Hi, we already sell a toy drill and screwdriver for children of three to six, and they need something better to work on. I'd like a take-apart robot: domed head with antennae, two claw arms, two meshing gears on the chest, and a wheeled base. The child sits facing it and pushes it from side to side. Head, waist and arms should turn by hand, and the arms must stay where they're put. The body should lift off its base without tools, at under 30 N. No batteries in the robot. We'd make 60,000 a year. It's a mid-priced toy, so cost matters a lot.

Facing front, with the arms anywhere, keep it within 225 mm high, 145 wide and 120 deep, and under 250 g. It should stay up on a board tilted by 10 degrees, whichever way the waist is turned. The drill slips at 0.2 N m, a child may lean on it with 100 N, and anything bolted on must survive a 70 N pull. With its bolt tight, either gear must still turn the other from a 10 N finger push. Any toy bolt must fit any hole. The drill's socket takes heads 16 mm across flats; its cross bit is 13 mm across with 4 mm blades; and its gear key is a hexagon 24 mm across flats outside, with a 20 mm hole. It has to pass EN 71 and ASTM F963, survive falling off a table (850 mm), and keep any factory screws out of children's reach.

We're a plastics moulder with a small assembly bench. Our moulds can have plain slides but no unscrewing cores, and I don't want any painting.

The designer's answer:

**What the child does to it**

The robot weighs almost nothing, so the child and the drill set the loads. The drill gives 0.2 N m, leaning on it gives 100 N, and a bolted part sees a 70 N pull. Each bolted joint also has to turn freely while its bolt is fully tight. If a turning part is squeezed under a bolt head, it either binds or unscrews the bolt. So no bolt here clamps the part that moves.

**Chest, arms and head share the room**

I want gear teeth that small hands can mesh without aiming, so I take eleven blunt teeth, 46.2 mm over the tips, at 40 mm centres. Tip and root radii add up to 39.6 mm, which leaves 0.4 mm nominally. Side by side, the pair would be 86.2 mm wide, more than the torso, and could only sit low: it would reach 43.1 mm from the middle, and the arms' cuffs come in to 41.7 mm. Stacked upright, the gears take 86.2 mm of an 87 mm torso. On a slanting line they take about 72 by 77 mm, and the upper gear stays 2.6 mm clear of the cuff.

At 0.2 N m the tooth force is 0.2 / 0.02 = 10 N. On a tooth over 5 mm thick and 10 mm wide, hollowed from behind, that is under 2 MPa. ABS is ample. A raised hexagon pocket, 24.8 mm across flats at its mouth, takes the gear key around the bolt head.

Each gear runs on the 16 mm sleeve of a clear polycarbonate bush, with 0.3 mm play on the diameter and 0.4 mm end float. The bolt clamps the bush against a boss on the chest. A welded ring keeps gear and bush together when the bolt is out.

**One bolt, and holes without unscrewing cores**

The bolt is 10 mm over a coarse thread of 3 mm pitch, with a 25 mm shank, a 16 mm hexagon and a notched bowl for the cross bit. The hexagon's draft is taken off, from 16 mm at its foot to 15.75 mm at its tip; added on, it would reach 16.25 mm, over the 16 mm that the drill's socket takes. It comes free within 7.5 turns, or 5.5 on the chest. It is moulded in ABS with its axis in the parting. The shank is hollow, which leaves a 2 mm wall at the thread root.

A full thread in the hole would need an unscrewing core. Instead each hole has one open ridge of 0.9 turn, formed where two straight pins meet, and a plain bore that guides the shank. At 70 N the bolt's thread shears over π × 8 × 0.9 × 1.6 = 36 mm², or 1.9 MPa. Tightening at 0.2 N m adds at most 2π × 200 / 3 = 419 N, even without friction; together that is 13.5 MPa, and ABS shears at over 20. One turn is enough. Five bolts hold parts on; three more go into the base purely for driving practice.

**Joints that click**

I could mould the shoulder and neck journals as part of the torso, but its seam would split every journal and thread, and the springs would be ABS. So they are separate one-piece acetal mounts, trapped between the torso halves. The arm's 11 mm hub turns on a journal 14 mm across and 11.4 mm long, and the bolt seats on the journal's end. Two tongues in the journal carry nibs that click into 20 flutes in the hub, every 18 degrees. They are all but unstressed at rest, so they don't creep.

I expect 0.03 to 0.04 N m per click. An arm of about 6 g, even with all its weight at the claw tip, needs 0.006 × 9.81 × 0.052 = 0.003 N m. It stays put.

The head turns on a similar post. Its flange sits in slotted ribs under the torso's top. Leaning with 100 N puts 25 N on each of four half ribs, about 6.5 mm out. On a section 1.2 by 8.9 mm that gives 10 MPa, a quarter of ABS's yield. But it peaks at the slot's sharp inner corner, which needs a radius before the mould is cut.

**A waist that lets go**

The obvious waist is a peg with springy fingers on the base. A 0.6 mm catch on ABS fingers 7.4 mm long and 2.2 mm thick strains them by 3 × 2.2 × 0.6 / (2 × 7.4²) = 3.6 %, too much for ABS, and they would stand bare when the toy is apart. I turn it round. The peg is two stiff half rings, and the springs are acetal tongues guarded inside the torso. Over 12.3 mm, 2.3 mm thick, they see about 1.4 %. An octagonal neck under the peg's bead makes the torso click every 45 degrees. I estimate 22 N to pull it off.

**Standing and rolling**

The axles point front to back, so the robot rolls sideways. Three wheels would always touch the table and save a wheel and an axle, but their rear diagonals would pass only 13 mm from the waist axis, and with the waist turned the robot would tip at about 5 degrees. So it has four: two in front, 55 mm apart, and two behind, 40 mm apart to clear the band and the screws' wells. The wheelbase is 45.8 mm, and every side of this footprint lies at least 22.9 mm from the waist axis.

Head, gears and bolts sit high and forward. Without ballast the centre of mass would be about 92 mm up and 7.5 mm forward, and the robot would tip forward at atan(15.4 / 92) = 9.5 degrees. So a nickel-plated steel plate of 44 x 28 x 2.5 mm, 24 g, is screwed down on the floor inside the base, 4 mm behind the waist axis.

The wheels turn on 2.5 mm nickel-plated steel pins, pressed into lugs under a 4 mm floor. With 100 N on the crown and one rear wheel off the table, the other takes 50 N. Over a 9.5 mm span that is 119 N mm, or about 77 MPa in the pin, which is light for steel.

**Shells and the bench**

Base, torso and head are each moulded in front and back halves, with a straight pull. Torso and head have 1.5 mm walls to save weight, thickened to 2.1 mm at the seam so that lip and rebate both have material. The base's skirt has 2.6 mm. The head is split so that the antennae can be hollow; nobody opens it again, so it is welded. Base and torso close with four bought 2.6 x 8 tapping screws each, sunk in narrow wells; two more hold the ballast, in blind bosses. Colours are moulded in; the eyes are plain white, as printed pupils aren't in the model yet. There are no batteries or cables.

The bench screws the ballast onto the floor, pins the wheels under it and closes the base round it. It lays the waist socket, neck post and shoulder mounts in the torso front and screws the back on. It cements the eyes, lays the head's floor in its groove and welds the head. Each bush goes through its gear and has its ring welded on. The child pushes the torso on, then bolts on head, arms and gears. For service, eight screws open base and torso; the head stays shut.

**Check against the brief**

- Size: met. 200 mm high, 128 wide over the shoulder bolts, and 104 deep with one arm forward and one back, against 225, 145 and 120.
- Under 250 g: I estimate about 239 g, 27 g of it for the ballast, its screws and the fourth wheel with its axle; to be weighed.
- 10 degree tilt: not shown yet, with little to spare on paper. The added 27 g lie about 19 mm up, so the centre of mass is (212 × 92 + 27 × 19) / 239 = 84 mm up and (212 × 7.5 - 24 × 4) / 239 = 6.3 mm forward. It tips forward at atan((22.9 - 6.3) / 84) = 11.2 degrees. No turn of the waist is worse, as no other side of the footprint is nearer and the base's own share of the offset stays in front. But the sum leaves out arms swung forward and play at the waist, and its centre of mass is an estimate. Ballast and fourth wheel cost money, and four wheels can rock on an uneven table; the tilt is to be tested at every turn of the waist, with both arms forward. If it tips early, the plate must get thicker, within the 11 g left.
- 0.2 N m, 100 N and 70 N: the sections worked above hold, but for the neck ribs' sharp corner; the complete joints are to be tested.
- Gears turning from 10 N with bolts tight: the bush allows it by design; drag to be tested.
- Joints turned by hand, arms staying put: expected at every 18 degree click, with about ten times in hand on the estimated torque; to be tested.
- Waist under 30 N: estimated at 22 N, to be tested. It clicks round at about 0.03 N m, far below the drill's 0.2, so the child must hold the torso, not the base, when driving the upper bolts. A hard sideways lever also takes the torso off.
- Interchangeable bolts: met; one bolt and one thread form throughout.
- Tool fits: met for the cross bit (notches at least 13.3 by 4.1 mm) and the gear key (pocket at least 24.4 mm, and 18.3 mm over the bolt's corners in its 20 mm hole), and by size for the drill's socket, as the bolt's hexagon is 16 mm at its widest. The drill's socket is still to be tested on it.
- Screws out of reach: met. The shells' screws lie over 6 mm down wells about 6 mm wide, and the ballast's are shut in. Only the axles' smooth heads can be touched, under the base.
- No unscrewing cores, no paint: met.
- Drop, EN 71 and ASTM F963: to be tested, including the cemented eyes and the ballast's screws.
- Cost: not costed. Eighteen moulded shapes are a lot of tooling, even at 60,000 a year.

One more tight spot: a raised arm passes close to the head's band. I reckon with about 1.1 mm of play from the shoulder there and 0.3 mm from the neck. A band 89.4 mm wide would leave the arm only 0.6 mm, and its elbow less when the head is turned, so play could make it brush. At 86.2 mm the band leaves 2.2 mm, and about 1.7 mm at the elbow. I'll watch the gap on first samples.

design.py (build123d, millimetres) builds the pieces and their assembly, and ends with product, the parts list, where each made piece names the folder of its shop programs. Its other words: bodies: what moves as one, the first standing still; joins: how the copies of a body hold; joints: a tree, each at 0 in the pose drawn; holds_by: the pair that keeps a setting, or hand, or load; couples: gears, screws, belts and cables; followers: pushed along until they touch; rolls: how it runs on the floor; order: each copy with the way it comes from, and how far; show: about six seconds of the product at work; along: threaded on before the wire is fixed; limbs: a latch, tab or flap that bends as part of its piece; yearly: how many are made in a year; spec: the ratings, loads, sizes and flows of such a product. Part 1 of 2:

FILE: design.py
"""Take-apart gear robot: moulded shells, two chest gears, two claw arms and four wheels, held by eight toy bolts."""

from functools import cache
from math import copysign, cos, hypot, pi, radians, sin, sqrt, tan

from build123d import *


# Mouldings
wall = 2
skin, seam_wall = 1.5, 2.1  # the wall of head and torso, thin to keep the weight low; and along their seams
draft = 1  # degrees
fine_draft = 0.7  # degrees, in bores and on the ends of shells
lead_in = 0.4
edge_round = 0.6
rib = 1.2
lip_height, lip_play = 1.5, 0.15  # step joint between two half shells
floor_thickness, groove_depth, groove_play = 1.2, 1.5, 0.2  # a floor's edge lies in a groove of both halves
spigot_gap = 0.2  # round a cemented or welded spigot, on the diameter
director_width, director_height = 0.6, 0.35  # the energy director of an ultrasonic weld, drawn as moulded: it melts until the two faces meet
reach = 300  # longer than any piece

# Toy bolt
hex_flats, hex_height, hex_round = 16, 7.2, 0.6
flange_d, flange_height = 21.5, 2
collar_d, collar_height = 18.5, 1.2
shank_length = 25
thread_d, root_d, pitch = 10, 8, 3
crest_width, flank_slope = 0.6, 0.5
bolt_thread = (-7.5, 7)  # where it begins, in turns under the collar, and how many turns it has
bowl_d, bowl_depth, bowl_cone = 11, 7.6, 0.9
notch_span, notch_width = 13.6, 4.4
hollow_d = 4

# Bolt sockets
boss_d = 16
bore_d = 10.6
socket_crest_d, socket_crest_width = 8.5, 1.2
flank_play = 0.02  # a driven bolt bears on this flank
ridge_depth, ridge_turns = 6, 0.9  # each socket has one open turn of thread in its mouth, so that its two core pins draw out straight
socket_depth, socket_tube_d, socket_room_d = 12, 15.2, 13  # a front socket's tube guides the bolt; behind it the hole widens

# Arms and head turn on one-piece acetal mounts, trapped between the torso's halves. Each bolt seats on its mount's end, so that turning can't undo it
mount_d, mount_room_d, journal_d, running_play, end_float = 16, 13.2, 14, 0.3, 0.4
hub_bore_d = journal_d + running_play
trap_play, trap_flange = 0.1, 1.4  # on each side of a trapped piece, and the thickness of its flanges
spool_d, spool_flats, spool_rib = 19.6, 15.8, 1.8  # a shoulder mount ends in a square-waisted spool, which sits in a rib of the torso
# Two tongues lie flush in each journal; their nibs click into flutes of the bore at 0.03 to 0.04 N m, and are unstressed at rest
tongue_width, tongue_slot, tongue_back = 6, 1, 5.5  # its flat back lies so far from the axis
tongue_tip, tongue_root, nib_crest = 7.2, 22, (8.6, 10.4)  # from the bolt's seat
flutes, flute_depth, flute_round = 20, 0.35, 0.4
click = 360 / flutes  # degrees
nib_radius, nib_reach = 1.2, 0.04  # it stands so much further out than its flute, to take up the bore's draft
nib_circle = hub_bore_d / 2 + flute_depth - nib_radius

# Waist; heights are from the torso's underside. The base's peg is two stiff half rings with a bead; the springs lie guarded in the torso
peg_d, peg_height, peg_bore_d, peg_slit = 13, 7.4, 8.6, 1.2
peg_neck, peg_sides, peg_flats = (2.8, 4.4), 8, 11.8  # an octagon under the bead: the torso clicks round at about 0.03 N m
waist_click = 360 / peg_sides  # degrees
peg_ramp, peg_nose = 40, 30  # degrees from the axis, under and over the bead
# A pull of about 22 N, or a lever of about 1 N m, takes the torso off before anything yields
waist_socket_d, waist_socket_height, waist_play = 18, 20.5, 0.2
waist_collar_d = 20  # the ring that joins its tongues' roots
catch_tip, catch_root = 3, 16.5  # the socket's two barbed tongues
waist_flange, waist_rib = (26, 13), (11, 7.5)  # width and depth; x and height of the two ribs that hold it down
thrust_d, thrust_height, thrust_pad = 22, 0.5, 0.2  # the flat seat on which the torso turns: its height, and the torso's share of it

# Tapping screws 2.6 x 8 and their bosses
screw_d, screw_length, screw_head_d, screw_head_height = 2.6, 8, 4.9, 2.1
pilot_d, screw_hole_d, screw_boss_d = 2.1, 2.9, 5.4
well_d, well_bore_d, spigot_height, boss_reach = 8, 5.6, 1, 44

# Base; heights are from the ground
base_fullness = 0.075  # how far its oval stands outside an ellipse on the diagonals, to house the front wheels
base_ratio, column_ratio = 0.718, 0.7  # depth to width
skirt_outline = [(50.3, 16.8), (49, 21.6), (47.1, 24.8), (44.3, 27.6), (40, 30.3), (35.2, 32.5), (30, 34.2), (25, 35.5), (15, 37.2)]
base_floor_size, base_floor_z = (49.2, 35), 14.3  # half width and half depth
base_wall, base_plate = 2.6, 4  # the skirt's wall, and the floor's thickness inside its edge: it carries the wheels
base_band_z, base_band_height, base_band_wall = 12.5, 4.8, 2.1
base_band_upper = [(0.2, 0.6), (-1.5, 0.3)]  # it runs into the skirt
waist_z = 64
bead_count, bead_pitch, top_bead_z = 4, 6.7, 60.8
bead_crest, bead_shoulder, bead_valley = 21.6, 20.8, 19.4  # half widths
column_room = (17.5, 11.7)  # half width and half depth
base_sockets = [(0, -22, 45.9, 59), (-14.2, -35.5, 29.4, 50), (14.2, -35.5, 29.4, 55)]  # x, y, z of the face, angle of the bolt
base_screws = [(11, 0, 55, 8.5, 0), (38.5, -8, 22.7, 13, 35)]  # x each side, y of the joint, z, depth of the pilot, angle of the rib

# Wheels
wheel_d, wheel_width, tyre, wheel_web = 23.4, 5.6, 1.8, 3.4
wheel_hub_d, wheel_hub_width, wheel_bore_d = 6.4, 6, 2.8
wheel_track, rear_track = 55, 40  # the rear pair stands closer, to clear the band and the screws' wells
front_wheel_y, rear_wheel_y = -22.9, 22.9  # with the ballast it tips at about 11 degrees facing front, and later with the waist turned
wheel_places = [(-wheel_track / 2, front_wheel_y), (wheel_track / 2, front_wheel_y), (-rear_track / 2, rear_wheel_y), (rear_track / 2, rear_wheel_y)]
axle_z = wheel_d / 2
lug_width, lug_thickness, lug_gap, lug_z = 8.6, 3, 6.5, 6.3
slot_play, slot_round = 0.6, 1.2
floor_notch = (33.5, -20.4)  # x and y past which the front slots open to the floor's edge
axle_d, axle_length, axle_head_d, axle_head_height, axle_press = 2.5, 11, 4, 0.8, 0.03

# Ballast: a steel plate, screwed down on the floor inside the base
ballast_size, ballast_y = (44, 28, 2.5), 4
ballast_screw_x, ballast_boss = 12, 7.5  # x each side, and how far its blind boss reaches under the floor's top

# Torso; heights are from the waist
torso_height = 87
torso_ratio = 0.64  # depth to width
torso_outline = [(17.5, -1), (23.1, 4.7), (26.4, 9.2), (31.4, 18), (34.7, 27), (37.9, 40.4), (40.5, 62.7), (41.3, 88)]
shoulder_x, shoulder_z = 42.2, 73.5
shoulder_bolt_angle = 92
gear_centres, gear_line = 40, 130.5  # distance, and angle of the line from the lower gear to the upper
lower_gear_at = (10, 25.3)
upper_gear_at = (lower_gear_at[0] + gear_centres * cos(radians(gear_line)), lower_gear_at[1] + gear_centres * sin(radians(gear_line)))
chest_y = -35
chest_blend = 1
chest_bolt_angles = (-10, -23)
post_top, post_length, neck_cone, post_wall = 123.5, 22.5, 9, 1.3  # neck post
torso_rib_z, torso_rib_height = 40, 3.5
neck_flange, neck_rib = (29, 26), (13.3, 12)  # width and depth; x and height of the two ribs under the torso's top that carry it
shoulder_rib_x, shoulder_rib_z = 28.4, 61  # the rib that holds a shoulder mount runs down from the top
torso_screws = [(20.4, -8, 79, 12.4, 90), (17, 0, 13, 11.8, -30)]  # as in the base; the upper pair closes the seam between neck and shoulders

# Head; heights are from the underside of its band. It is welded from two halves so that the antennae are hollow
head_z = 151.4
dome_width, dome_height, dome_z, head_ratio = 40.5, 39.6, 5.6, 0.64  # half axes, centre, depth to width
head_floor_size, head_floor_z = (41.3, 28.5), 1.6  # half width and half depth; the band round it clears a raised arm by more than the play of neck and shoulder
head_band_height, head_band_wall = 8.4, 1.8
head_band_upper = [(-3.5, 0.45), (-4.7, 0.2), (-4.7, -1.2), (0.3, -1.5), (0.3, -4.1), (-1.5, -4.3)]  # its ledge, and the hollow under it
crown_d, crown_bolt_angle = 23.4, 8
crown_seat = waist_z + post_top - end_float - head_z
neck_wall, neck_play, neck_sleeve = 1.1, 0.4, 10.4
ball_d, ball_x, ball_z, antenna_lean = 10.4, 33.4, 43.4, 37
stalk_d, stalk_foot_d, stalk_length = 6.8, 9.4, 12
ring_d, ring_thickness, ring_below_ball = 9.2, 2.2, 6.9
eye_x, eye_z, eye_d = 15.6, 20.2, 21
eye_tube_d, eye_tube_y, eye_pocket, eye_gap = 24, -27.6, 2.4, 0.5
eye_crown, eye_wall = 3.8, 1.5
eye_stem_d, eye_stem_length = 4, 4
director_arcs = [(6, 38), (53, 18)]  # where each begins on the dome's seam, and how far it runs, in degrees
smile_width, smile_z, smile_sag, smile_line = 11.2, 11.6, 1.3, 0.9

# Arm: it hangs along -Y from the shoulder, and its claw points up at the wrist's angle
hub_d, hub_width = 25.5, 11
hub_sleeve_d = 17.6
journal_length = hub_width + end_float
upper_length, upper_width, upper_thickness = 26, 11.2, 5.2
middle_length, middle_width, middle_thickness = 20, 9.6, 4.4
panel_border, panel_depth = 1.5, 0.9
wrist_angle, fore_length, fore_width, fore_thickness = 45, 16.8, 9.4, 3.2
rivet_d, rivet_width, rivet_tip_d, rivet_tip, rivet_hole_d = 6, 8.6, 4.6, 0.7, 2.4
cuff_size, cuff_discs, cuff_pitch, cuff_disc, cuff_web = (17.2, 12.4), 3, 3.7, 1.8, 1.8
claw_outline = [(-1, 6), (11, 12.7), (21.6, 6.5), (21.6, 1.5)]  # along the hand from the cuff, and to each side
claw_hole_d, claw_hole_at, claw_thickness = 14, 11.2, 3.8
right_arm_angle = -29  # forward from hanging straight
arm_angles = (right_arm_angle, right_arm_angle + 3 * click)

# Chest gear, from its back face
teeth, gear_tip_d, gear_root_d, gear_width = 11, 46.2, 33, 10
tooth_root, tooth_waist, tooth_fillet = 5.4, 5, 1.2
tooth_round, tooth_lean = 2.1, 22  # so that the next tooth takes over smoothly
pocket_flats, pocket_round, pocket_lip, pocket_lip_height = 24.8, 2, 1.3, 3.5
tooth_core = (9, 2.3, 16.7)  # length, width and radius of the slot behind each tooth
gear_angles = (41, -41.5)

# Gear bush, from the face that bears on the chest
bush_d, bush_flange, bush_cup_d, bush_cup_depth = 21.5, 1.6, 19.6, 4
sleeve_d = 16
bush_ring_d, bush_ring_height, bush_spigot_d = 19, 1.4, 12.8
bush_length = bush_flange + wall + end_float + bush_ring_height


def slope(angle):
    return tan(radians(angle))


def turned(points, rounds=()):
    """A body of revolution about Z through points (radius, z); rounds: (number of the point, radius of its fillet)."""
    with BuildPart() as body:
        with BuildSketch(Plane.XZ) as profile:
            Polygon(*points, align=None)
            for corner, radius in rounds:
                fillet(profile.vertices().sort_by_distance((*points[corner], 0))[0], radius)
        revolve(axis=Axis.Z)
    return body.part


def pin(d, z0, z1, angle=draft):
    """A drafted round about Z: d across at z0, and wider by the angle toward z1."""
    return turned([(0, z0), (d / 2, z0), (d / 2 + abs(z1 - z0) * slope(angle), z1), (0, z1)])


def facing_front(x, y, z, angle=0):
    """A place whose Z points to the front."""
    return Pos(x, y, z) * Rot(90, 0, 0) * Rot(0, 0, angle)


def oval_line(half_width, half_depth, fullness=0):
    """A closed oval that starts at the back: an ellipse, made squarer by its fullness."""

    def point(k):
        t = pi / 2 + 2 * pi * k / 16
        return Vector(half_width * cos(t), half_depth * sin(t)) * (1 + fullness * sin(2 * t) ** 2)

    ways = [(point(k + 0.01) - point(k - 0.01)) / 0.02 for k in range(16)]
    return Edge.make_spline([point(k) for k in range(16)], ways, periodic=True, parameters=list(range(17)), scale=False)


def oval(half_width, half_depth, fullness=0):
    return Face(Wire([oval_line(half_width, half_depth, fullness)]))


def oval_loft(outline, ratio, inset=0, fullness=0, count=14):
    """Ovals lofted through an outline of (half width, z), ratio as deep as wide, and inset under that skin."""
    curve = Edge.make_spline([Vector(*point) for point in outline])
    with BuildPart() as body:
        for k in range(count):
            point, way = curve @ (k / (count - 1)), curve % (k / (count - 1))
            with BuildSketch(Plane.XY.offset(point.Y + inset * way.X)):
                add(oval(point.X - inset * way.Y, point.X * ratio - inset * way.Y, fullness))
        loft()
    return body.part


def drafted_slab(z0, z1):
    """All between two heights, whose faces lean in from the seam toward front and back."""
    fall = reach / 4 * slope(fine_draft)
    with BuildPart() as slab:
        with BuildSketch(Plane.YZ):
            Polygon((0, z0), (reach / 4, z0 + fall), (reach / 4, z1 - fall), (0, z1), (-reach / 4, z1 - fall), (-reach / 4, z0 + fall), align=None)
        extrude(amount=reach / 2, both=True)
    return slab.part


def half_shell(whole, body, thickness, lip_span, front):
    """The front or back of a hollow body. Between the heights of lip_span the front's lip lies in a rebate of the back."""
    play = 0 if front else lip_play
    with BuildPart() as lip:
        with Locations((0, 0, sum(lip_span) / 2)):
            Box(reach, 2 * (lip_height + play), lip_span[1] - lip_span[0] + 2 * play)
        add(body(thickness / 2 + lip_play / 2 - play), mode=Mode.INTERSECT)
        Box(reach, reach, reach, align=(Align.CENTER, Align.MAX, Align.CENTER))
    with BuildPart() as half:
        add(whole)
        add(lip.part, mode=Mode.INTERSECT if front else Mode.SUBTRACT)
    return half.part


def seam_bead(body, span):
    """What thickens a thin shell along its seam, so that lip and rebate both have a wall; it runs a little past both heights of span."""
    with BuildPart() as bead:
        with Locations((0, 0, sum(span) / 2)):
            Box(reach, 14, span[1] - span[0] + 2)
        add(body(skin / 2), mode=Mode.INTERSECT)
        add(body(seam_wall, 1.2), mode=Mode.SUBTRACT)
    return bead.part


def band(floor_size, fullness, floor_z, z0, height, outside, rounding, upper):
    """The band round a shell's lower edge, with the groove that holds its floor. Its section is measured from the floor's edge; upper is the part above the groove."""
    floor_top, flare = floor_z + floor_thickness, 0.15
    groove = [(-groove_depth, floor_top + flare), (groove_play, floor_top), (groove_play, floor_z - groove_play), (-groove_depth, floor_z - groove_play - flare)]
    with BuildPart() as ring:
        with BuildSketch(Plane((0, floor_size[1], 0), x_dir=(0, 1, 0), z_dir=(1, 0, 0))) as profile:
            Polygon((outside, z0), (outside, z0 + height), *[(r, z0 + height + z) for r, z in upper], *groove, (-groove_depth, z0 + 2 * flare), align=None)
            fillet(profile.vertices().group_by(Axis.X)[-1], rounding)
        sweep(path=oval_line(*floor_size, fullness))
    return ring.part


def seam_rib(width, height):
    """A rib that stands square to the seam in both halves, and thickens toward their walls."""
    more = 2 * boss_reach * slope(fine_draft)
    with BuildPart() as web:
        for y, grow in ((-boss_reach, more), (0, 0), (boss_reach, more)):
            with BuildSketch(Plane.XZ.offset(y)):
                Rectangle(width + grow, height + grow)
        loft(ruled=True)
    return web.part


def seam_flange(width, depth, thickness):
    """A flat flange across the seam, which thins toward front and back."""
    less = depth * slope(fine_draft)
    with BuildPart() as plate:
        for y, shrink in ((-depth / 2, less), (0, 0), (depth / 2, less)):
            with BuildSketch(Plane.XZ.offset(y)):
                Rectangle(width - shrink, thickness - shrink)
        loft(ruled=True)
    return plate.part


def helical(points, start, turns):
    """A section (radius, z) swept round the bolt's right-hand helix, from start on; both are in turns, start from the collar's face."""
    pieces, done = [], 0
    while done < turns - 1e-6:
        step = min(1, turns - done)
        with BuildPart() as coil:
            with BuildLine() as path:
                Helix(pitch, pitch * step, thread_d / 2)
            with BuildSketch(Plane.XZ):
                Polygon(*points, align=None)
            sweep(path=path.line, is_frenet=True)
        pieces.append(Pos(0, 0, (start + done) * pitch) * Rot(0, 0, (start + done) * 360) * coil.part)
        done += step
    return pieces


# A socket's ridge lies against the upper flank of the bolt's
socket_lift = (crest_width + socket_crest_width) / 2 + flank_slope * (thread_d - socket_crest_d) / 2 + flank_play


def socket_thread(face):
    """The ridge inside a socket, in the place of its bolt; face is the socket's mouth, measured from the bolt's seat."""
    inner, outer = socket_crest_d / 2, bore_d / 2 + 0.4
    crest, foot = socket_crest_width / 2, socket_crest_width / 2 + flank_slope * (outer - inner)
    return helical([(inner, socket_lift - crest), (outer, socket_lift - foot), (outer, socket_lift + foot), (inner, socket_lift + crest)], (face - ridge_depth) / pitch, ridge_turns)


def front_socket(shell, body, seat, face, blend=0):
    """A socket moulded along the pull: its boss, its tube inside, and its turn of thread."""
    seam, mouth, room, end = seat.position.Y, bore_d / 2, socket_room_d / 2, face - socket_depth
    with BuildPart() as hole:
        add(turned([(0, face + 1), (mouth + lead_in + 1, face + 1), (mouth + 0.04, face - lead_in), (mouth, face - ridge_depth / 2), (mouth + 0.1, end + 2), (room, end + 1),
                    (room + (end - seam) * slope(draft), seam - 2), (0, seam - 2)]))
        add(socket_thread(face), mode=Mode.SUBTRACT)
    with BuildPart() as socket:
        add(shell)
        add(seat * pin(boss_d, face, seam + 1) - body(skin / 2))
        if blend:
            fillet(socket.edges(Select.NEW), blend)
        add(seat * pin(socket_tube_d, end, face - 1))
        add(seat * hole.part, mode=Mode.SUBTRACT)
    return socket.part


def tongue_slots(tip, root):
    """The U-shaped slots that free two tongues, on +Y and -Y of a tube, between two heights."""
    side, half = (tongue_width + tongue_slot) / 2, copysign(tongue_slot / 2, tip - root)
    with BuildPart() as slots:
        for y in (-mount_d, 0, mount_d):
            with BuildSketch(Plane.XZ.offset(y)):
                with BuildLine() as line:
                    FilletPolyline((-side, root + half), (-side, tip + half), (side, tip + half), (side, root + half), radius=1.2)
                    offset(line.wire(), amount=tongue_slot / 2 + abs(y) * slope(fine_draft), kind=Kind.ARC)
                make_face()
        loft(ruled=True)
    return slots.part


def tongue_room(width, back, z0, z1):
    """What gives a pair of tongues their flat backs, so far from the axis at z0; it widens toward z1."""
    with BuildPart() as room:
        for z in (z0, z1):
            more = 2 * abs(z - z0) * slope(fine_draft)
            with BuildSketch(Plane.XY.offset(z)):
                RectangleRounded(width + more, 2 * back + more, 0.7)
        loft(ruled=True)
    return room.part


def mount_bore(length):
    """The hole through a mount, from the bolt's seat down: it guides the bolt in the journal, and widens behind it, between the tongues."""
    mouth, room, step = bore_d / 2, mount_room_d / 2, journal_length + 1
    with BuildPart() as hole:
        add(turned([(0, -step), (mouth - 0.2, -step), (room, -step - 1.5), (room + (length - step) * slope(fine_draft), -length), (0, -length)]))
        Box(tongue_width + 0.6, mount_d, 2 * length)
        add(tongue_room(mount_d, tongue_back, tongue_slot / 2 - tongue_tip, -length), mode=Mode.INTERSECT)
        add(turned([(0, 1), (mouth + lead_in + 1, 1), (mouth + 0.04, -lead_in), (mouth, -ridge_depth / 2), (mouth + 0.12, -step - 2), (0, -step - 2)]))
    return hole.part


def mount(tail, length, bolt_angle):
    """A journal with its bolt socket and two detent tongues, from the bolt's seat down; tail carries its outline on, round to the axis."""
    journal, tip = journal_d / 2, nib_radius / 2
    with BuildPart() as body:
        add(turned([(0, 0), (journal - lead_in, 0), (journal, -2 * lead_in), (journal, -journal_length), (mount_d / 2, -journal_length - 0.02), *tail]))
        with GridLocations(0, 2 * (nib_circle + nib_reach), 1, 2):
            add(turned([(0, -tongue_tip - 0.1), (tip, -tongue_tip - 0.1), (nib_radius, -nib_crest[0]), (nib_radius, -nib_crest[1]), (tip, -nib_crest[1] - 0.5), (0, -nib_crest[1] - 0.5)]))
        add(mount_bore(length), mode=Mode.SUBTRACT)
        add(tongue_slots(-tongue_tip, -tongue_root), mode=Mode.SUBTRACT)
        add(socket_thread(0), rotation=(0, 0, bolt_angle))
    return body.part


def fluted_bore(z0, z1):
    """The bore that turns on a mount, with the flutes for its nibs; it widens toward z1."""
    with BuildPart() as hole:
        for z in (z0, z1):
            more = abs(z - z0) * slope(fine_draft)
            with BuildSketch(Plane.XY.offset(z)) as outline:
                Circle(hub_bore_d / 2 + more)
                with PolarLocations(nib_circle, flutes):
                    Circle(nib_radius + more)
                fillet([v for v in outline.vertices() if hypot(v.X, v.Y) < hub_bore_d / 2 + more + 1e-3], flute_round - more)
        loft(ruled=True)
    return hole.part


spool_middle = shoulder_x + journal_length - shoulder_rib_x  # from the bolt's seat
spool_groove = spool_rib + 2 * trap_play + 0.1
shoulder_mount_length = spool_middle + spool_groove / 2 + trap_flange


def make_shoulder_mount():
    """Its tube is the boss between torso and arm."""
    rim, root, upper, lower = spool_d / 2, spool_flats / 2 - 0.2, spool_groove / 2 - spool_middle, -spool_groove / 2 - spool_middle
    spool = [(mount_d / 2, upper + trap_flange), (rim, upper + trap_flange - 0.05), (rim, upper + 0.05), (root, upper), (root, lower), (rim, lower - 0.05), (rim, -shoulder_mount_length), (0, -shoulder_mount_length)]
    with BuildPart() as shoulder:
        add(mount(spool, shoulder_mount_length + 1, shoulder_bolt_angle))
        with BuildSketch(Plane.XY.offset(-spool_middle)):
            RectangleRounded(spool_flats, spool_flats, 4)
            Circle(root - 0.1, mode=Mode.SUBTRACT)
        extrude(amount=spool_groove / 2 + 0.2, both=True)
    return shoulder.part


catch_back = (peg_d + waist_play) / 2 + 0.1
barb_crest = (peg_neck[1] - 0.4, peg_neck[1])
waist_flange_z = skin + trap_play + trap_flange / 2


def waist_bore():
    """The hole through the waist's socket; it widens both ways from the barbs."""
    hole, top, middle = (peg_d + waist_play) / 2, waist_socket_height + 1, sum(barb_crest) / 2
    with BuildPart() as bore:
        add(turned([(0, -1), (hole + lead_in + 1, -1), (hole, lead_in), (hole, peg_height), (hole + (top - peg_height) * slope(fine_draft), top), (0, top)]))
        add([tongue_room(tongue_width + 0.6, catch_back, middle, end) for end in (-1, top)])
    return bore.part


def make_waist_socket():  # acetal; it takes the base's peg
    outer, collar, crest, foot = waist_socket_d / 2, waist_collar_d / 2, peg_flats / 2, catch_back + 0.3
    with BuildPart() as barbs:
        with BuildSketch(Plane.YZ):
            Polygon((crest, barb_crest[0]), (foot, catch_tip - 0.4), (foot, barb_crest[1] + (foot - crest) / slope(peg_ramp)), (crest, barb_crest[1]), align=None)
            mirror(about=Plane.YZ)
        extrude(amount=(tongue_width + tongue_slot) / 2, both=True)
    with BuildPart() as socket:
        add(turned([(0, 0), (outer, 0), (outer, catch_root - 1.5), (collar, catch_root + 0.5), (collar, waist_socket_height), (0, waist_socket_height)], [(1, lead_in), (4, lead_in)]))
        add(Pos(0, 0, waist_flange_z) * seam_flange(*waist_flange, trap_flange))
        add(waist_bore(), mode=Mode.SUBTRACT)
        add(barbs.part)
        add(tongue_slots(catch_tip, catch_root), mode=Mode.SUBTRACT)
    return socket.part


def screw_places(screws):
    """Each screw's place where boss and well meet, with Z to the front and X along its rib, and the depth of its pilot."""
    return [(facing_front(side * x, y, z, angle if side > 0 else 180 - angle), depth) for x, y, z, depth, angle in screws for side in (-1, 1)]


def boss_rib(start, end):
    """The rib from a screw boss to the side wall, along X; it thickens toward its end."""
    foot = rib / 2 + abs(end - start) * slope(fine_draft)
    with BuildPart() as web:
        with BuildSketch(Plane.YZ):
            Polygon((-rib / 2, start), (rib / 2, start), (foot, end), (-foot, end), align=None)
        extrude(amount=14)
    return web.part


def screw_bosses(shell, body, screws):
    """The front half's bosses; their tips locate in the back half's wells."""
    boss, mouth = pin(screw_boss_d, -spigot_height, boss_reach, fine_draft) + boss_rib(lip_height + 1, boss_reach), pilot_d / 2 + lead_in
    with BuildPart() as bosses:
        for place, depth in screw_places(screws):
            add(place * boss)
        add(body(skin / 2), mode=Mode.INTERSECT)
    with BuildPart() as half:
        add(shell)
        add(bosses.part)
        add([place * turned([(0, -spigot_height), (mouth, -spigot_height), (pilot_d / 2, lead_in - spigot_height), (pilot_d / 2 - depth * slope(fine_draft), depth), (0, depth)]) for place, depth in screw_places(screws)], mode=Mode.SUBTRACT)
    return half.part


def screw_wells(shell, body, screws):
    """The back half's wells, which sink the screws' heads."""
    places = [place for place, _ in screw_places(screws)]
    with BuildPart() as wells:
        for place in places:
            add(place * (pin(well_d, 0, -boss_reach, fine_draft) + boss_rib(place.position.Y - lip_height - 1, -boss_reach)))
        add(body(skin / 2), mode=Mode.INTERSECT)
    with BuildPart() as hole:
        add(pin(well_bore_d, -spigot_height - wall, -boss_reach, fine_draft))
        add(pin(screw_hole_d, -spigot_height - wall, 0))
        add(pin(screw_boss_d + 2 * lip_play, -spigot_height, 1, 5))
    with BuildPart() as half:
        add(shell)
        add(wells.part)
        with Locations(*places):
            add(hole.part, mode=Mode.SUBTRACT)
    return half.part


def hexagon(flats, rounding, z):
    with BuildSketch(Plane.XY.offset(z)) as outline:
        RegularPolygon(flats / sqrt(3), 6)
        fillet(outline.vertices(), rounding)
    return outline.sketch


def make_bolt():
    flange_top = collar_height + flange_height
    top, root = flange_top + hex_height, root_d / 2
    crest, foot = crest_width / 2, crest_width / 2 + flank_slope * (thread_d / 2 - root + 0.3)
    with BuildPart() as bolt:
        # Shank, collar and flange; their undersides are slightly conical
        add(turned([(0, -shank_length), (root - lead_in, -shank_length), (root, 1 - shank_length), (root, 0), (bore_d / 2 + lead_in, 0), (collar_d / 2, 0.1), (collar_d / 2, collar_height),
                    (flange_d / 2, collar_height + 0.1), (flange_d / 2, flange_top), (0, flange_top)], [(7, 0.6), (8, 0.6)]))
        loft([hexagon(hex_flats, hex_round, flange_top), hexagon(hex_flats - 2 * hex_height * slope(draft), hex_round, top)], ruled=True)
        fillet(bolt.faces().sort_by(Axis.Z)[-1].edges(), 0.3)
        # Drive recess: a bowl with four notches for the cross bit
        with BuildSketch(Plane.XY.offset(top)):
            Rectangle(notch_span, notch_width)
            Rectangle(notch_width, notch_span)
        extrude(amount=0.5 - bowl_depth, taper=draft, mode=Mode.SUBTRACT)
        bowl_floor, waist = top - bowl_depth - bowl_cone, -shank_length / 2
        add(turned([(0, top), (bowl_d / 2, top), (bowl_d / 2 - bowl_depth * slope(draft), top - bowl_depth), (hollow_d / 2, bowl_floor), (hollow_d / 2 - 0.16, waist),
                    (hollow_d / 2, -shank_length), (0, -shank_length)]), mode=Mode.SUBTRACT)
        # Thread: it starts and ends on the mould's parting
        add(helical([(root - 0.3, -foot), (thread_d / 2, -crest), (thread_d / 2, crest), (root - 0.3, foot)], *bolt_thread))
    return bolt.part


def gear_outline(z):
    """The round-tipped teeth at height z; they narrow toward the front by the draft."""
    less = z * slope(fine_draft)
    root, foot, waist, tip_round = gear_root_d / 2 - less, tooth_root / 2 - less, tooth_waist / 2 - less, tooth_round - less
    apex = gear_tip_d / 2 - tooth_round + tip_round / sin(radians(tooth_lean))
    knee = apex - waist / slope(tooth_lean)
    with BuildSketch(Plane.XY.offset(z)) as outline:
        Circle(root)
        with PolarLocations(0, teeth):
            Polygon((root - 1, -foot), (knee, -waist), (apex, 0), (knee, waist), (root - 1, foot), align=None)
        for at, radius in ((hypot(knee, waist), 3 - less), (apex, tip_round), (root, tooth_fillet + less)):
            fillet([v for v in outline.vertices() if abs(hypot(v.X, v.Y) - at) < 1e-3], radius)
    return outline.sketch


def make_gear():
    with BuildPart() as cores:  # each tooth is hollow from behind
        with BuildSketch():
            with PolarLocations(tooth_core[2], teeth):
                SlotOverall(*tooth_core[:2])
        extrude(amount=gear_width - wall, taper=draft)
        loft([hexagon(pocket_flats + 2 * pocket_lip - 0.2, pocket_round, 0), hexagon(pocket_flats + 2 * pocket_lip + 0.1, pocket_round, gear_width)], ruled=True, mode=Mode.SUBTRACT)
    with BuildPart() as gear:
        loft([gear_outline(0), gear_outline(gear_width)], ruled=True)
        fillet(gear.faces().sort_by(Axis.Z)[-1].edges(), 0.6)
        # Hexagon lip and pocket for the set's socket
        top, lip_flats, lip_round = gear_width + pocket_lip_height, pocket_flats + 2 * pocket_lip, pocket_round + pocket_lip
        loft([hexagon(lip_flats + 2 * pocket_lip_height * slope(draft), lip_round, gear_width), hexagon(lip_flats, lip_round, top)], ruled=True)
        loft([hexagon(pocket_flats - 2 * (top - wall) * slope(draft), pocket_round, wall), hexagon(pocket_flats, pocket_round, top)], ruled=True, mode=Mode.SUBTRACT)
        fillet(gear.faces().sort_by(Axis.Z)[-1].edges(), 0.4)
        add(cores.part, mode=Mode.SUBTRACT)
        # Bore that runs on the bush
        bore = (sleeve_d + running_play) / 2
        add(turned([(0, 0), (bore + lead_in, 0), (bore, lead_in), (bore, wall), (0, wall)]), mode=Mode.SUBTRACT)
    return gear.part


def make_gear_bush():
    """The gear's clear bearing: a cup that fits over the chest's boss, a flange, and a sleeve that the bolt clamps."""
    shoulder, cup = bush_length - bush_ring_height, boss_d / 2 + 0.2
    land, half = (sleeve_d + bush_spigot_d) / 4, director_width / 2
    director = [(land + half, shoulder), (land, shoulder + director_height), (land - half, shoulder)]
    with BuildPart() as bush:
        add(turned([(bore_d / 2 + lead_in, 0), (cup, 0), (cup + 0.15, -bush_cup_depth), (bush_cup_d / 2 - 0.1, -bush_cup_depth), (bush_cup_d / 2, 0), (bush_d / 2, 0), (bush_d / 2, bush_flange),
                    (sleeve_d / 2, bush_flange), (sleeve_d / 2, shoulder), *director, (bush_spigot_d / 2, shoulder), (bush_spigot_d / 2, bush_length), (bore_d / 2, bush_length), (bore_d / 2 + 0.06, lead_in)],
                   [(2, 0.4), (3, 0.4), (5, 0.4), (8, 0.2), (13, 0.2)]))
    return bush.part


def make_bush_ring():  # keeps the gear on its bush; it is welded down to the sleeve's shoulder, either side up
    with BuildPart() as ring:
        with BuildSketch():
            Circle(bush_ring_d / 2)
            Circle((bush_spigot_d + spigot_gap) / 2, mode=Mode.SUBTRACT)
        extrude(amount=bush_ring_height)
        chamfer(ring.edges().filter_by(GeomType.CIRCLE), 0.15)
    return ring.part


elbow = Pos(0, -upper_length)
wrist = elbow * Pos(middle_length, 0)
hand = wrist * Rot(0, 0, wrist_angle) * Pos(fore_length, 0)


def arm_plate(outline, thickness):
    with BuildPart() as plate:
        extrude(outline, amount=thickness / 2, both=True)
        fillet(plate.edges().group_by(Axis.Z)[0] + plate.edges().group_by(Axis.Z)[-1], 0.45)
    return plate.part


def make_arm():
    side, rim, sleeve, bore = hub_width / 2, hub_d / 2, hub_sleeve_d / 2, hub_bore_d / 2
    lean = side * slope(draft)
    with BuildSketch() as upper:
        SlotCenterPoint((0, -upper_length / 2), (0, -upper_length), upper_width)
    with BuildSketch() as middle:
        SlotCenterPoint((middle_length / 2, -upper_length), (middle_length, -upper_length), middle_width)
    with BuildSketch() as fore:
        with Locations(hand * Pos((1 - 2 * cuff_pitch - cuff_disc - fore_length) / 2, 0)):
            Rectangle(fore_length - 2 * cuff_pitch - cuff_disc + 1, fore_width)
    with BuildSketch() as claw:
        with Locations(hand):
            jaw = [*claw_outline, (claw_hole_at, claw_outline[-1][1])]
            Polygon(*[(x, -y) for x, y in jaw], *reversed(jaw), align=None)
        with Locations(hand * Pos(claw_hole_at, 0)):
            Circle(claw_hole_d / 2, mode=Mode.SUBTRACT)
        fillet(claw.vertices(), 0.6)
    with BuildPart() as cuff:  # three oval discs on a web
        face, edge = cuff_disc / 2, cuff_disc / 2 - cuff_size[0] / 2 * slope(draft)
        add(turned([(0, -face), (cuff_size[0] / 2, -edge), (cuff_size[0] / 2, edge), (0, face)], [(1, 0.5), (2, 0.5)]))
        scale(by=(cuff_size[1] / cuff_size[0], 1, 1))
        add([Pos(0, 0, -k * cuff_pitch) * cuff.part for k in range(1, cuff_discs)])
        with BuildSketch(Plane.XZ.shift_origin((0, 0, -cuff_pitch))):
            Rectangle(cuff_web + cuff_pitch - cuff_disc, 2 * cuff_pitch)
            with GridLocations(cuff_web + cuff_pitch - cuff_disc + 0.5, cuff_pitch, 2, 2):
                Circle((cuff_pitch - cuff_disc + 0.5) / 2, mode=Mode.SUBTRACT)
        extrude(amount=cuff_size[0] / 2 - 0.6, both=True)
    with BuildPart() as arm:
        add(arm_plate(upper.sketch, upper_thickness))
        # Hub, cored from both sides
        Cylinder(rim - skin / 2, hub_width, mode=Mode.SUBTRACT)
        half = [(0, side - 2 * lead_in), (bore - lead_in, side - 2 * lead_in), (bore + lead_in + 0.05, side), (sleeve, side), (sleeve + lean, wall / 2), (rim - skin - lean, wall / 2), (rim - skin, side), (rim - lean, side)]
        add(turned([*half, (rim, 0), *[(r, -z) for r, z in reversed(half)]], [(7, 0.8), (9, 0.8)]))
        add([Rot(0, 0, -right_arm_angle) * fluted_bore(0, way * hub_width) for way in (1, -1)], mode=Mode.SUBTRACT)
        add(arm_plate(middle.sketch, middle_thickness))
        add(arm_plate(fore.sketch, fore_thickness))
        add(hand * Pos(-cuff_disc / 2, 0) * Rot(0, 90, 0) * cuff.part)
        add(arm_plate(claw.sketch, claw_thickness))
        for way in (1, -1):
            # Sunk panels in both links
            with BuildSketch(Plane.XY.offset(way * middle_thickness / 2)):
                SlotCenterPoint((middle_length / 2, -upper_length), (middle_length, -upper_length), middle_width - 2 * panel_border)
                with Locations(elbow):
                    Circle(upper_width / 2 + 0.4, mode=Mode.SUBTRACT)
            extrude(amount=-way * panel_depth / 2, mode=Mode.SUBTRACT)
            with BuildSketch(Plane.XY.offset(way * upper_thickness / 2)):
                SlotCenterPoint((0, -upper_length / 2), (0, -upper_length), upper_width - 2 * panel_border)
                Circle(rim + panel_border, mode=Mode.SUBTRACT)
            extrude(amount=-way * panel_depth, mode=Mode.SUBTRACT)
        # Mock rivets at elbow and wrist
        tip = rivet_width / 2
        half = [(0, wall / 2), (rivet_hole_d / 2 - 0.1, wall / 2), (rivet_hole_d / 2, tip), (rivet_tip_d / 2, tip), (rivet_tip_d / 2, tip - rivet_tip), (rivet_d / 2 - 0.1, tip - rivet_tip)]
        with Locations(elbow, wrist):
            Cylinder(rivet_d / 2 - 0.5, rivet_width, mode=Mode.SUBTRACT)
            add(turned([*half, (rivet_d / 2, 0), *[(r, -z) for r, z in reversed(half)]], [(3, 0.3), (5, 0.3), (7, 0.3), (9, 0.3)]))
    return arm.part


@cache
def torso_body(inset=0, ratio=torso_ratio):
    with BuildPart() as body:
        add(oval_loft(torso_outline, ratio, inset))
        add(drafted_slab(inset, torso_height - inset), mode=Mode.INTERSECT)
        if not inset:
            fillet([edge for edge in body.edges() if edge.bounding_box().size.Y > wall > edge.bounding_box().size.Z], edge_round)
    return body.part


# Seats of the torso's bolts, from the waist
shoulder_places = [Pos(side * (shoulder_x + journal_length), 0, shoulder_z) * Rot(0, side * 90, 0) * Rot(0, 0, 90) for side in (-1, 1)]
shoulder_seats = [place * Rot(0, 0, shoulder_bolt_angle) for place in shoulder_places]
chest_seats = [facing_front(x, chest_y - bush_length, z, angle) for (x, z), angle in zip((upper_gear_at, lower_gear_at), chest_bolt_angles)]
neck_place = Pos(0, 0, post_top)
crown_bolt_seat = neck_place * Rot(0, 0, crown_bolt_angle)
torso_lip = (7, shoulder_z - 10)


def neck_tube_bore(z):
    """The radius inside the head's tube, z above the underside of the head."""
    return crown_d / 2 + (crown_seat - z) * slope(fine_draft)


neck_foot = neck_tube_bore(waist_z + torso_height - head_z) - neck_play / 2  # its radius
neck_flange_z = torso_height - skin - trap_play - trap_flange / 2
neck_post_length = post_top - neck_flange_z + trap_flange / 2


def neck_hollow():
    """The room in the neck post's foot."""
    cone, end = post_length + post_wall / 2, neck_post_length + 1
    return turned([(0, -cone), (mount_d / 2 - post_wall + 0.2, -cone), (neck_foot - post_wall - 0.2, -post_length - neck_cone - 0.2), (neck_foot - post_wall, -end), (0, -end)])


def make_neck_post():  # acetal; its wide foot steadies the head's tube, and its flange lies under the torso's top
    flange = neck_flange_z - post_top
    foot = [(mount_d / 2, -post_length), (neck_foot - 0.1, -post_length - neck_cone), (neck_foot, torso_height - post_top), (neck_foot, flange), (0, flange)]
    with BuildPart() as post:
        add(mount(foot, post_length + neck_cone, crown_bolt_angle))
        add(Pos(0, 0, flange) * seam_flange(*neck_flange, trap_flange))
        add(neck_hollow(), mode=Mode.SUBTRACT)
    return post.part


def trap_ribs(ribs, flange, wall_z, flange_z):
    """Two ribs on the torso's top or bottom, slotted for a flange that lies against it."""
    (x, height), relief = ribs, copysign(0.4, wall_z - flange_z)
    with BuildPart() as trap:
        with Locations((-x, 0, wall_z), (x, 0, wall_z)):
            add(seam_rib(rib, 2 * height))
        add(Pos(0, 0, flange_z + relief / 2) * seam_flange(flange[0] + 2, flange[1] + 2 * trap_play, trap_flange + 2 * trap_play + abs(relief)), mode=Mode.SUBTRACT)
    return trap.part


@cache
def torso_shell():
    """Both halves as one, with the holes and ribs in the seam that trap the shoulder mounts, the neck post and the waist's socket."""
    with BuildPart() as ribs:
        with Locations(*[(side * shoulder_rib_x, 0, torso_height) for side in (-1, 1)]):
            add(seam_rib(spool_rib, 2 * (torso_height - shoulder_rib_z)))
        add(Pos(0, 0, shoulder_z) * seam_flange(reach / 3, spool_flats + 2 * trap_play, spool_flats + 3 * trap_play), mode=Mode.SUBTRACT)
        add(trap_ribs(neck_rib, neck_flange, torso_height, neck_flange_z))
        add(trap_ribs(waist_rib, waist_flange, 0, waist_flange_z))
        add(Pos(0, 0, torso_rib_z) * seam_rib(reach / 3, rib) - torso_body(skin + torso_rib_height))
        add(torso_body(skin / 2), mode=Mode.INTERSECT)
    with BuildPart() as torso:
        add(torso_body())
        add(pin(thrust_d, -thrust_pad, skin / 2, 0))
        add(torso_body(skin), mode=Mode.SUBTRACT)
        add(seam_bead(torso_body, (torso_lip[0], shoulder_z + mount_d / 2 + 1)))
        add(ribs.part)
        with Locations(*shoulder_places):
            add(pin(mount_d + 2 * trap_play, -tongue_root, 0, 0), mode=Mode.SUBTRACT)
        add(pin(2 * (neck_foot + trap_play), torso_height - 2 * skin, torso_height + 1, 0), mode=Mode.SUBTRACT)
        add(pin(waist_socket_d + 2 * trap_play, -1, 2 * skin, 0), mode=Mode.SUBTRACT)
    return torso.part


def make_torso_front():
    shell = half_shell(torso_shell(), torso_body, seam_wall, torso_lip, front=True)
    for seat in chest_seats:
        shell = front_socket(shell, torso_body, seat, -bush_length, chest_blend)
    return screw_bosses(shell, torso_body, torso_screws)


def make_torso_back():
    return screw_wells(half_shell(torso_shell(), torso_body, seam_wall, torso_lip, front=False), torso_body, torso_screws)


@cache
def dome_body(inset=0, ratio=head_ratio):
    outline = [(dome_width * cos(radians(a)), dome_z + dome_height * sin(radians(a))) for a in range(3, 80, 5)]
    return oval_loft(outline, ratio, inset)


def dome_point(x, z):
    """The point of the dome's face at x and z."""
    return x, -head_ratio * dome_width * sqrt(1 - (x / dome_width) ** 2 - ((z - dome_z) / dome_height) ** 2), z


antennae = [Pos(side * ball_x, 0, ball_z) * Rot(0, side * antenna_lean, 0) * Rot(0, 0, 90) for side in (-1, 1)]
eye_seats = [facing_front(side * eye_x, eye_tube_y + eye_pocket, eye_z) for side in (-1, 1)]
head_lip = (head_band_height + 2.5, 27)


def antenna():
    """Ball, ring and stalk, about the ball's centre."""
    with BuildPart() as feeler:
        with BuildSketch(Plane.XZ) as profile:
            Circle(ball_d / 2)
            Polygon((0, 0), (0, -stalk_length), (stalk_foot_d / 2, -stalk_length), (stalk_d / 2, 2.4 - stalk_length), (stalk_d / 2, 0), align=None)
            with Locations((0, -ring_below_ball)):
                SlotOverall(ring_d, ring_thickness)
            split(bisect_by=Plane.YZ)
            fillet([v for v in profile.vertices() if abs(v.X - stalk_d / 2) < 1e-3 and -5 < v.Y], 1)
            fillet([v for v in profile.vertices() if abs(v.X - stalk_d / 2) < 1e-3 and v.Y < -9], 2)
        revolve(axis=Axis.Z)
    return feeler.part


@cache
def head_shell():
    """Both halves as one: dome, band, hollow antennae and the opening in the crown."""
    with BuildPart() as hollow:
        Sphere(ball_d / 2 - wall)
        add(pin(stalk_d - 2 * wall + 0.4, -stalk_length - 3, 0, 0))
    with BuildPart() as head:
        add(dome_body())
        with Locations(*antennae):
            add(antenna())
        add(dome_body(skin), mode=Mode.SUBTRACT)
        add(seam_bead(dome_body, head_lip))
        with Locations(*antennae):
            add(hollow.part, mode=Mode.SUBTRACT)
        add(pin(crown_d, crown_seat, reach / 4, 0), mode=Mode.SUBTRACT)
        add(band(head_floor_size, 0, head_floor_z, 0, head_band_height, head_band_wall, 1, head_band_upper))
    return head.part


def head_directors():
    """The energy directors on one side of the head's seam: up the band, along the dome on both sides of the antenna, and round its ball"""
    middle, half = (seam_wall - lip_play) / 4, director_width / 2 * (1 + 0.1 / director_height)
    with BuildLine(Plane.XZ) as runs:
        Line((head_floor_size[0] + head_band_wall / 2, 1), (head_floor_size[0] + head_band_wall / 2, head_band_height - 1))
        for start, size in director_arcs:
            EllipticalCenterArc((0, dome_z), dome_width - middle, dome_height - middle, start_angle=start, arc_size=size)
        CenterArc((ball_x, ball_z), (ball_d - wall) / 2, -antenna_lean - 50, 280)
    with BuildPart() as directors:
        for run in runs.edges():
            with BuildSketch(Plane(run @ 0, x_dir=(0, 1, 0), z_dir=run % 0)):
                Polygon((-0.1, -half), (director_height, 0), (-0.1, half), align=None)
            sweep(path=run)
    return directors.part


def make_head_front():
    with BuildPart() as front:
        add(half_shell(head_shell(), dome_body, seam_wall, head_lip, front=True))
        directors = head_directors()
        add([directors, directors.mirror(Plane.YZ)])
        # Each eye lies in the pocket of a short tube, which is hollow from inside and has a boss for the eye's stem
        for seat in eye_seats:
            tube = turned([(0, eye_pocket), (eye_tube_d / 2, eye_pocket), (eye_tube_d / 2 + 20 * slope(draft), eye_pocket - 20), (0, eye_pocket - 20)], [(1, 0.6)])
            add(seat * tube - dome_body(skin / 2))
            add(seat * pin(eye_d + 2 * eye_gap, 0, eye_pocket + 1), mode=Mode.SUBTRACT)
            add(seat * pin(eye_tube_d - 2 * skin, -skin, -22), mode=Mode.SUBTRACT)
            add(seat * pin(eye_stem_d + 3, -eye_stem_length, -1))
            add(seat * pin(eye_stem_d + spigot_gap, -eye_stem_length - 1, 1, 0), mode=Mode.SUBTRACT)
        # The smile is a round groove
        with BuildLine() as smile:
            ThreePointArc(dome_point(-smile_width / 2, smile_z), dome_point(0, smile_z - smile_sag), dome_point(smile_width / 2, smile_z))
        with BuildSketch(Plane(smile.line @ 0, z_dir=smile.line % 0)):
            Circle(smile_line / 2)
        sweep(path=smile.line, mode=Mode.SUBTRACT)
    return front.part


def make_head_back():
    return half_shell(head_shell(), dome_body, seam_wall, head_lip, front=False)


def make_head_floor():  # with the tube that stands on the torso and turns on its neck
    under, bore, end = crown_seat - skin, hub_bore_d / 2, crown_seat - neck_sleeve
    sleeve = bore + flute_depth + neck_wall
    rest, top = waist_z + torso_height - head_z, dome_z + dome_height
    with BuildPart() as tube:
        add(turned([(neck_tube_bore(rest) + lead_in, rest), (neck_tube_bore(rest) + neck_wall, rest), (neck_tube_bore(rest) + neck_wall, head_floor_z + floor_thickness / 2), (neck_tube_bore(top) + neck_wall + 0.1, top),
                    (crown_d / 2 + 0.1, top), (crown_d / 2, crown_seat), (0, crown_seat), (0, end + 2 * lead_in), (bore - lead_in, end + 2 * lead_in), (bore + lead_in + 0.05, end),
                    (sleeve, end), (sleeve + 0.1, under), (neck_tube_bore(under), under), (neck_tube_bore(rest + lead_in), rest + lead_in)]))
        add(fluted_bore(end - 0.1, crown_seat + 0.1), mode=Mode.SUBTRACT)
        add(pin(2 * crown_d, under, top + 1, 0) - dome_body(skin + groove_play), mode=Mode.SUBTRACT)
    with BuildPart() as floor:
        with BuildSketch(Plane.XY.offset(head_floor_z)):
            add(oval(*head_floor_size))
            Circle(neck_tube_bore(rest) + neck_wall / 2, mode=Mode.SUBTRACT)
        extrude(amount=floor_thickness)
        add(tube.part)
        fillet([edge for edge in floor.edges().filter_by(GeomType.CIRCLE) if abs(edge.center().Z - head_floor_z - floor_thickness) < 1e-3], edge_round)
    return floor.part


def make_eye():
    rim, side = eye_d / 2, eye_pocket - 0.2
    with BuildPart() as eye:
        with BuildSketch(Plane.XZ) as profile:
            with BuildLine():
                outer = TangentArc((0, side + eye_crown), (rim - 0.05, side), tangent=(1, 0))
                inner = TangentArc((0, side + eye_crown - eye_wall), (rim - eye_wall, side - 0.7), tangent=(1, 0))
                Polyline(outer @ 1, (rim, 0), (rim - eye_wall + 0.05, 0), inner @ 1)
                Line(inner @ 0, outer @ 0)
            make_face()
            fillet(profile.vertices().sort_by_distance((rim, side, 0))[0], 1.5)
        revolve(axis=Axis.Z)
        # Hollow stem, cemented in the head
        stem, root = eye_stem_d / 2, side + eye_crown - eye_wall + 0.2
        add(turned([(stem - 1, -eye_stem_length), (stem - 0.2, -eye_stem_length), (stem, 0.4 - eye_stem_length), (stem, 0), (stem + 0.15, root), (stem - 1.1, root)]))
    return eye.part


@cache
def base_body(inset=0):
    """Skirt and column; under the skin the column is plain."""
    with BuildPart() as body:
        add(oval_loft(skirt_outline, base_ratio, inset, base_fullness, 18))
        if inset:
            with BuildSketch(Plane.XY.offset(top_bead_z - bead_count * bead_pitch - 2)):
                add(oval(*[size + wall * (1 - inset / base_wall) for size in column_room]))
            extrude(amount=reach / 4)
        else:
            beads = [top_bead_z - k * bead_pitch for k in reversed(range(bead_count))]
            waves = [point for z in beads for point in ((bead_valley, z - bead_pitch / 2), (bead_shoulder, z - 1.9), (bead_crest, z), (bead_shoulder, z + 1.9))]
            add(oval_loft([(bead_valley - 1, waves[0][1] - 3), (bead_valley - 0.3, waves[0][1] - 1.2), *waves, (bead_valley - 2, waist_z + 0.5)], column_ratio, count=48))
        add(drafted_slab(0, waist_z - thrust_height - inset), mode=Mode.INTERSECT)
    return body.part


base_seats = [facing_front(*socket) for socket in base_sockets]
base_lip = (base_band_z + base_band_height + 2, waist_z - 4)


def waist_peg():
    """The flat seat and the slit peg, from the torso's underside: root land, octagonal neck, bead and nose."""
    peg, neck, nose = peg_d / 2, peg_flats / 2, peg_flats / 2 - 0.1
    groove, bead = neck - 0.3, peg_neck[1] + (peg - neck) / slope(peg_ramp)
    with BuildPart() as post:
        add(turned([(0, -1), (thrust_d / 2, -1), (thrust_d / 2, -thrust_pad), (waist_socket_d / 2, -thrust_pad), (peg, -thrust_pad / 2), (peg, peg_neck[0]), (groove, peg_neck[0] + peg - groove), (groove, peg_neck[1] - (neck - groove) / slope(peg_ramp)),
                    (peg, bead), (peg, peg_height - (peg - nose) / slope(peg_nose)), (nose, peg_height), (peg_bore_d / 2, peg_height - 0.03), (peg_bore_d / 2, 0.1), (0, 0)], [(4, 0.5), (10, 0.3), (11, 0.3), (12, 0.6)]))
        with BuildSketch(Plane.XY.offset(peg_neck[0])):
            RegularPolygon(neck, peg_sides, major_radius=False, rotation=waist_click / 2)
            Circle(groove - 0.3, mode=Mode.SUBTRACT)
        extrude(amount=bead - peg_neck[0])
        with BuildSketch(Plane.YZ):
            with Locations((0, peg_height + 0.8)):
                SlotOverall(2 * peg_height, peg_slit, rotation=90)
        extrude(amount=peg_d, both=True, mode=Mode.SUBTRACT)
    return post.part


@cache
def base_shell():
    """Both halves as one: skirt, beaded column, band, and the peg that snaps into the torso; its slit lies on the seam."""
    with BuildPart() as base:
        add(base_body())
        add(base_body(base_wall), mode=Mode.SUBTRACT)
        add(band(base_floor_size, base_fullness, base_floor_z, base_band_z, base_band_height, base_band_wall, 0.7, base_band_upper))
        add(Pos(0, 0, waist_z) * waist_peg())
    return base.part


def make_base_front():
    shell = half_shell(base_shell(), base_body, base_wall, base_lip, front=True)
    for seat in base_seats:
        shell = front_socket(shell, base_body, seat, 0)
    with BuildPart() as relief:  # room inside the band for a front wheel and its outer lug
        room, face = wheel_d / 2 + slot_play, wheel_width / 2 + slot_play
        add(turned([(0, face), (room - 0.1, face), (room, -face), (0, -face)], [(1, slot_round)]))
        with BuildSketch():
            with Locations((0, base_floor_z - axle_z)):
                Rectangle(lug_width + 4 * slot_play, lug_width, align=(Align.CENTER, Align.MAX))
        extrude(amount=lug_gap / 2 + lug_thickness + slot_play)
    with BuildPart() as front:
        add(screw_bosses(shell, base_body, base_screws))
        add([facing_front(x, y, axle_z) * relief.part for x, y in wheel_places[:2]], mode=Mode.SUBTRACT)
    return front.part


def make_base_back():
    return screw_wells(half_shell(base_shell(), base_body, base_wall, base_lip, front=False), base_body, base_screws)


# Each wheel's centre, with Z along its axle toward the middle of the base
wheel_seats = [Pos(x, y, axle_z) * Rot(copysign(90, y), 0, 0) for x, y in wheel_places]
ballast_place = Pos(0, ballast_y, base_floor_z + base_plate)
ballast_pilots = [Pos(side * ballast_screw_x, ballast_y, base_floor_z + base_plate) for side in (-1, 1)]

def drafted_disc(radius, width, rounding):
    """A wheel's room about the axle (Y), above the floor's underside; its cheeks lean in."""
    with BuildPart() as disc:
        with BuildSketch(Plane.YZ):
            low, lean = base_floor_z - axle_z, 2 * radius * slope(draft)
            Polygon((-width / 2, low), (width / 2, low), (width / 2 - lean, low + 2 * radius), (lean - width / 2, low + 2 * radius), align=None)
        extrude(amount=2 * radius, both=True)
        Cylinder(radius, 2 * width, rotation=(90, 0, 0), mode=Mode.INTERSECT)
        fillet([edge for edge in disc.edges() if edge.center().Z > low + 1], rounding)
    return disc.part


def make_base_floor():
    """A plate with a slot for each wheel, and a pair of lugs under it; the outer lug's hole is blind."""
    room, drop = wheel_d / 2 + slot_play, base_floor_z - axle_z
    with BuildPart() as lugs:
        with BuildSketch(Plane.XZ):
            end, centre = lug_width / 2, lug_z + lug_width / 2 - axle_z
            with BuildLine():
                Polyline((-end, centre), (-end - 0.3, drop + 1), (end + 0.3, drop + 1), (end, centre))
                ThreePointArc((end, centre), (0, centre - end), (-end, centre))
            make_face()
        extrude(amount=lug_gap, both=True)
        with BuildSketch(Plane.YZ):
            lean = lug_width * slope(fine_draft)
            Polygon((lug_gap / 2, drop + 1), (lug_gap / 2, drop), (lug_gap / 2 + lean, drop - lug_width), (lug_gap / 2 + lug_thickness - lean, drop - lug_width), (lug_gap / 2 + lug_thickness, drop), (lug_gap / 2 + lug_thickness, drop + 1), align=None)
            mirror(about=Plane.YZ)
        extrude(amount=lug_width, both=True, mode=Mode.INTERSECT)
    with BuildPart() as floor:
        with BuildSketch(Plane.XY.offset(base_floor_z)):
            add(oval(*base_floor_size, base_fullness))
        extrude(amount=floor_thickness)
        with BuildSketch(Plane.XY.offset(base_floor_z)):
            add(oval(*[size - groove_depth - 2 * groove_play for size in base_floor_size], base_fullness))
        extrude(amount=base_plate)
        with BuildSketch(Plane.XY.offset(base_floor_z)):
            with Locations(floor_notch):
                Rectangle(wheel_d, wheel_d, align=(Align.MIN, Align.MAX))
            mirror(about=Plane.YZ)
        extrude(amount=base_plate, mode=Mode.SUBTRACT)
        with Locations(*[(x, y, axle_z) for x, y in wheel_places]):
            add(drafted_disc(room, lug_gap, slot_round), mode=Mode.SUBTRACT)
            add(lugs.part)
        outside = lug_gap / 2 + lug_thickness
        with Locations(*wheel_seats):
            add(pin(axle_d - axle_press, outside + 1, outside - axle_length - 0.4, 0), mode=Mode.SUBTRACT)
        # Blind bosses for the ballast's screws
        add([place * pin(screw_boss_d, -ballast_boss, -1) for place in ballast_pilots])
        add([place * pin(pilot_d - 0.1, rib - ballast_boss, 1, fine_draft) for place in ballast_pilots], mode=Mode.SUBTRACT)
    return floor.part


def make_wheel():
    """Hub, sunk web and a rounded tyre."""
    rim, side = wheel_d / 2, wheel_width / 2
    bore, hub, hub_side, web = wheel_bore_d / 2, wheel_hub_d / 2, wheel_hub_width / 2, wheel_web / 2
    half = [(bore, hub_side - lead_in), (bore + lead_in, hub_side), (hub, hub_side), (hub + 0.1, web), (rim - tyre - 0.1, web), (rim - tyre, side), (rim - side * slope(draft), side)]
    with BuildPart() as wheel:
        add(turned([*half, (rim, 0), *[(r, -z) for r, z in reversed(half)]], [(3, 0.5), (4, 0.5), (5, 0.4), (6, 0.6), (8, 0.6), (9, 0.4), (10, 0.5), (11, 0.5)]))
    return wheel.part


def make_axle():  # headed pin; a knurl under its head bites into the inner lug
    with BuildPart() as axle:
        add(turned([(0, -axle_length), (axle_d / 2 - 0.25, -axle_length), (axle_d / 2, 0.4 - axle_length), (axle_d / 2, 0), (axle_head_d / 2, 0), (axle_head_d / 2, axle_head_height), (0, axle_head_height)], [(5, 0.3)]))
    return axle.part


def make_ballast():  # steel; it keeps the robot up on a slope
    with BuildPart() as plate:
        with BuildSketch():
            RectangleRounded(ballast_size[0], ballast_size[1], 3)
            with Locations((-ballast_screw_x, 0), (ballast_screw_x, 0)):
                Circle(screw_hole_d / 2, mode=Mode.SUBTRACT)
        extrude(amount=ballast_size[2])
    return plate.part


def make_screw():
    """Pan-head tapping screw 2.6 x 8."""
    with BuildPart() as screw:
        add(turned([(0, -screw_length), (0.25, -screw_length), (screw_d / 2, 2.1 - screw_length), (screw_d / 2, 0), (screw_head_d / 2, 0), (screw_head_d / 2, screw_head_height), (0, screw_head_height)], [(5, 1)]))
        with BuildSketch(Plane.XY.offset(screw_head_height)):
            Rectangle(2.6, 0.6)
            Rectangle(0.6, 2.6)
        extrude(amount=-1.2, mode=Mode.SUBTRACT)
    return screw.part


at_waist, at_head = Pos(0, 0, waist_z), Pos(0, 0, head_z)
gear_places = [(x, waist_z + z) for x, z in (upper_gear_at, lower_gear_at)]
arm_x = shoulder_x + journal_length / 2

if __name__ == "__main__":
    bolt, gear, arm, screw, eye = make_bolt(), make_gear(), make_arm(), make_screw(), make_eye()
    bush, ring, wheel, axle, shoulder_mount = make_gear_bush(), make_bush_ring(), make_wheel(), make_axle(), make_shoulder_mount()
    in_well = Pos(0, 0, -spigot_height - wall) * Rot(180, 0, 0)
    on_chest = [facing_front(x, chest_y, z) for x, z in gear_places]
    on_bush = Pos(0, 0, bush_flange + end_float / 2)
    assembly = Compound(children=[
        Location() * make_base_front(),  # Base front-1
        Location() * make_base_back(),  # Base back-1
        Location() * make_base_floor(),  # Base floor-1
        *[seat * wheel for seat in wheel_seats],  # Wheel
        *[seat * Pos(0, 0, lug_gap / 2 + lug_thickness) * axle for seat in wheel_seats],  # Axle
        *[place * in_well * screw for place, _ in screw_places(base_screws)],  # Screw
        at_waist * make_torso_front(),  # Torso front-1
        at_waist * make_torso_back(),  # Torso back-1
        *[at_waist * place * in_well * screw for place, _ in screw_places(torso_screws)],  # Screw
        ballast_place * make_ballast(),  # Ballast-1
        *[place * Pos(0, 0, ballast_size[2]) * screw for place in ballast_pilots],  # Screw
        at_waist * make_waist_socket(),  # Waist socket-1
        at_waist * neck_place * make_neck_post(),  # Neck post-1
        *[at_waist * place * shoulder_mount for place in shoulder_places],  # Shoulder mount
        at_head * make_head_front(),  # Head front-1
        at_head * make_head_back(),  # Head back-1
        at_head * make_head_floor(),  # Head floor-1
        *[at_head * seat * eye for seat in eye_seats],  # Eye
        *[Pos(side * arm_x, 0, waist_z + shoulder_z) * Rot(-angle, 0, 0) * Plane(x_dir=(0, -1, 0), z_dir=(-1, 0, 0), origin=(0, 0, 0)).location * arm for side, angle in zip((-1, 1), arm_angles)],  # Arm
        *[place * bush for place in on_chest],  # Gear bush
        *[place * Pos(0, 0, bush_length - bush_ring_height) * ring for place in on_chest],  # Bush ring
        on_chest[0] * on_bush * Rot(0, 0, gear_angles[0]) * gear,  # Blue gear-1
        on_chest[1] * on_bush * Rot(0, 0, gear_angles[1]) * gear,  # Lime gear-1
        *[seat * bolt for seat in base_seats],  # Turquoise bolt
        at_waist * chest_seats[1] * bolt,  # Turquoise bolt-4
        at_waist * chest_seats[0] * bolt,  # Orange bolt-1
        *[at_waist * seat * bolt for seat in shoulder_seats],  # Lime bolt
        at_waist * crown_bolt_seat * bolt,  # Clear bolt-1
    ])

grey, purple, blue, lime = "#b3b5b1 plastic", "#8c3192 plastic", "#2270bb plastic", "#b8d23e plastic"


def moulded(folder, finish, material="ABS"):
    return {"folder": folder, "material": material, "finish": finish}


def copies(piece, *numbers):
    return [f"{piece}-{k}" for k in numbers]
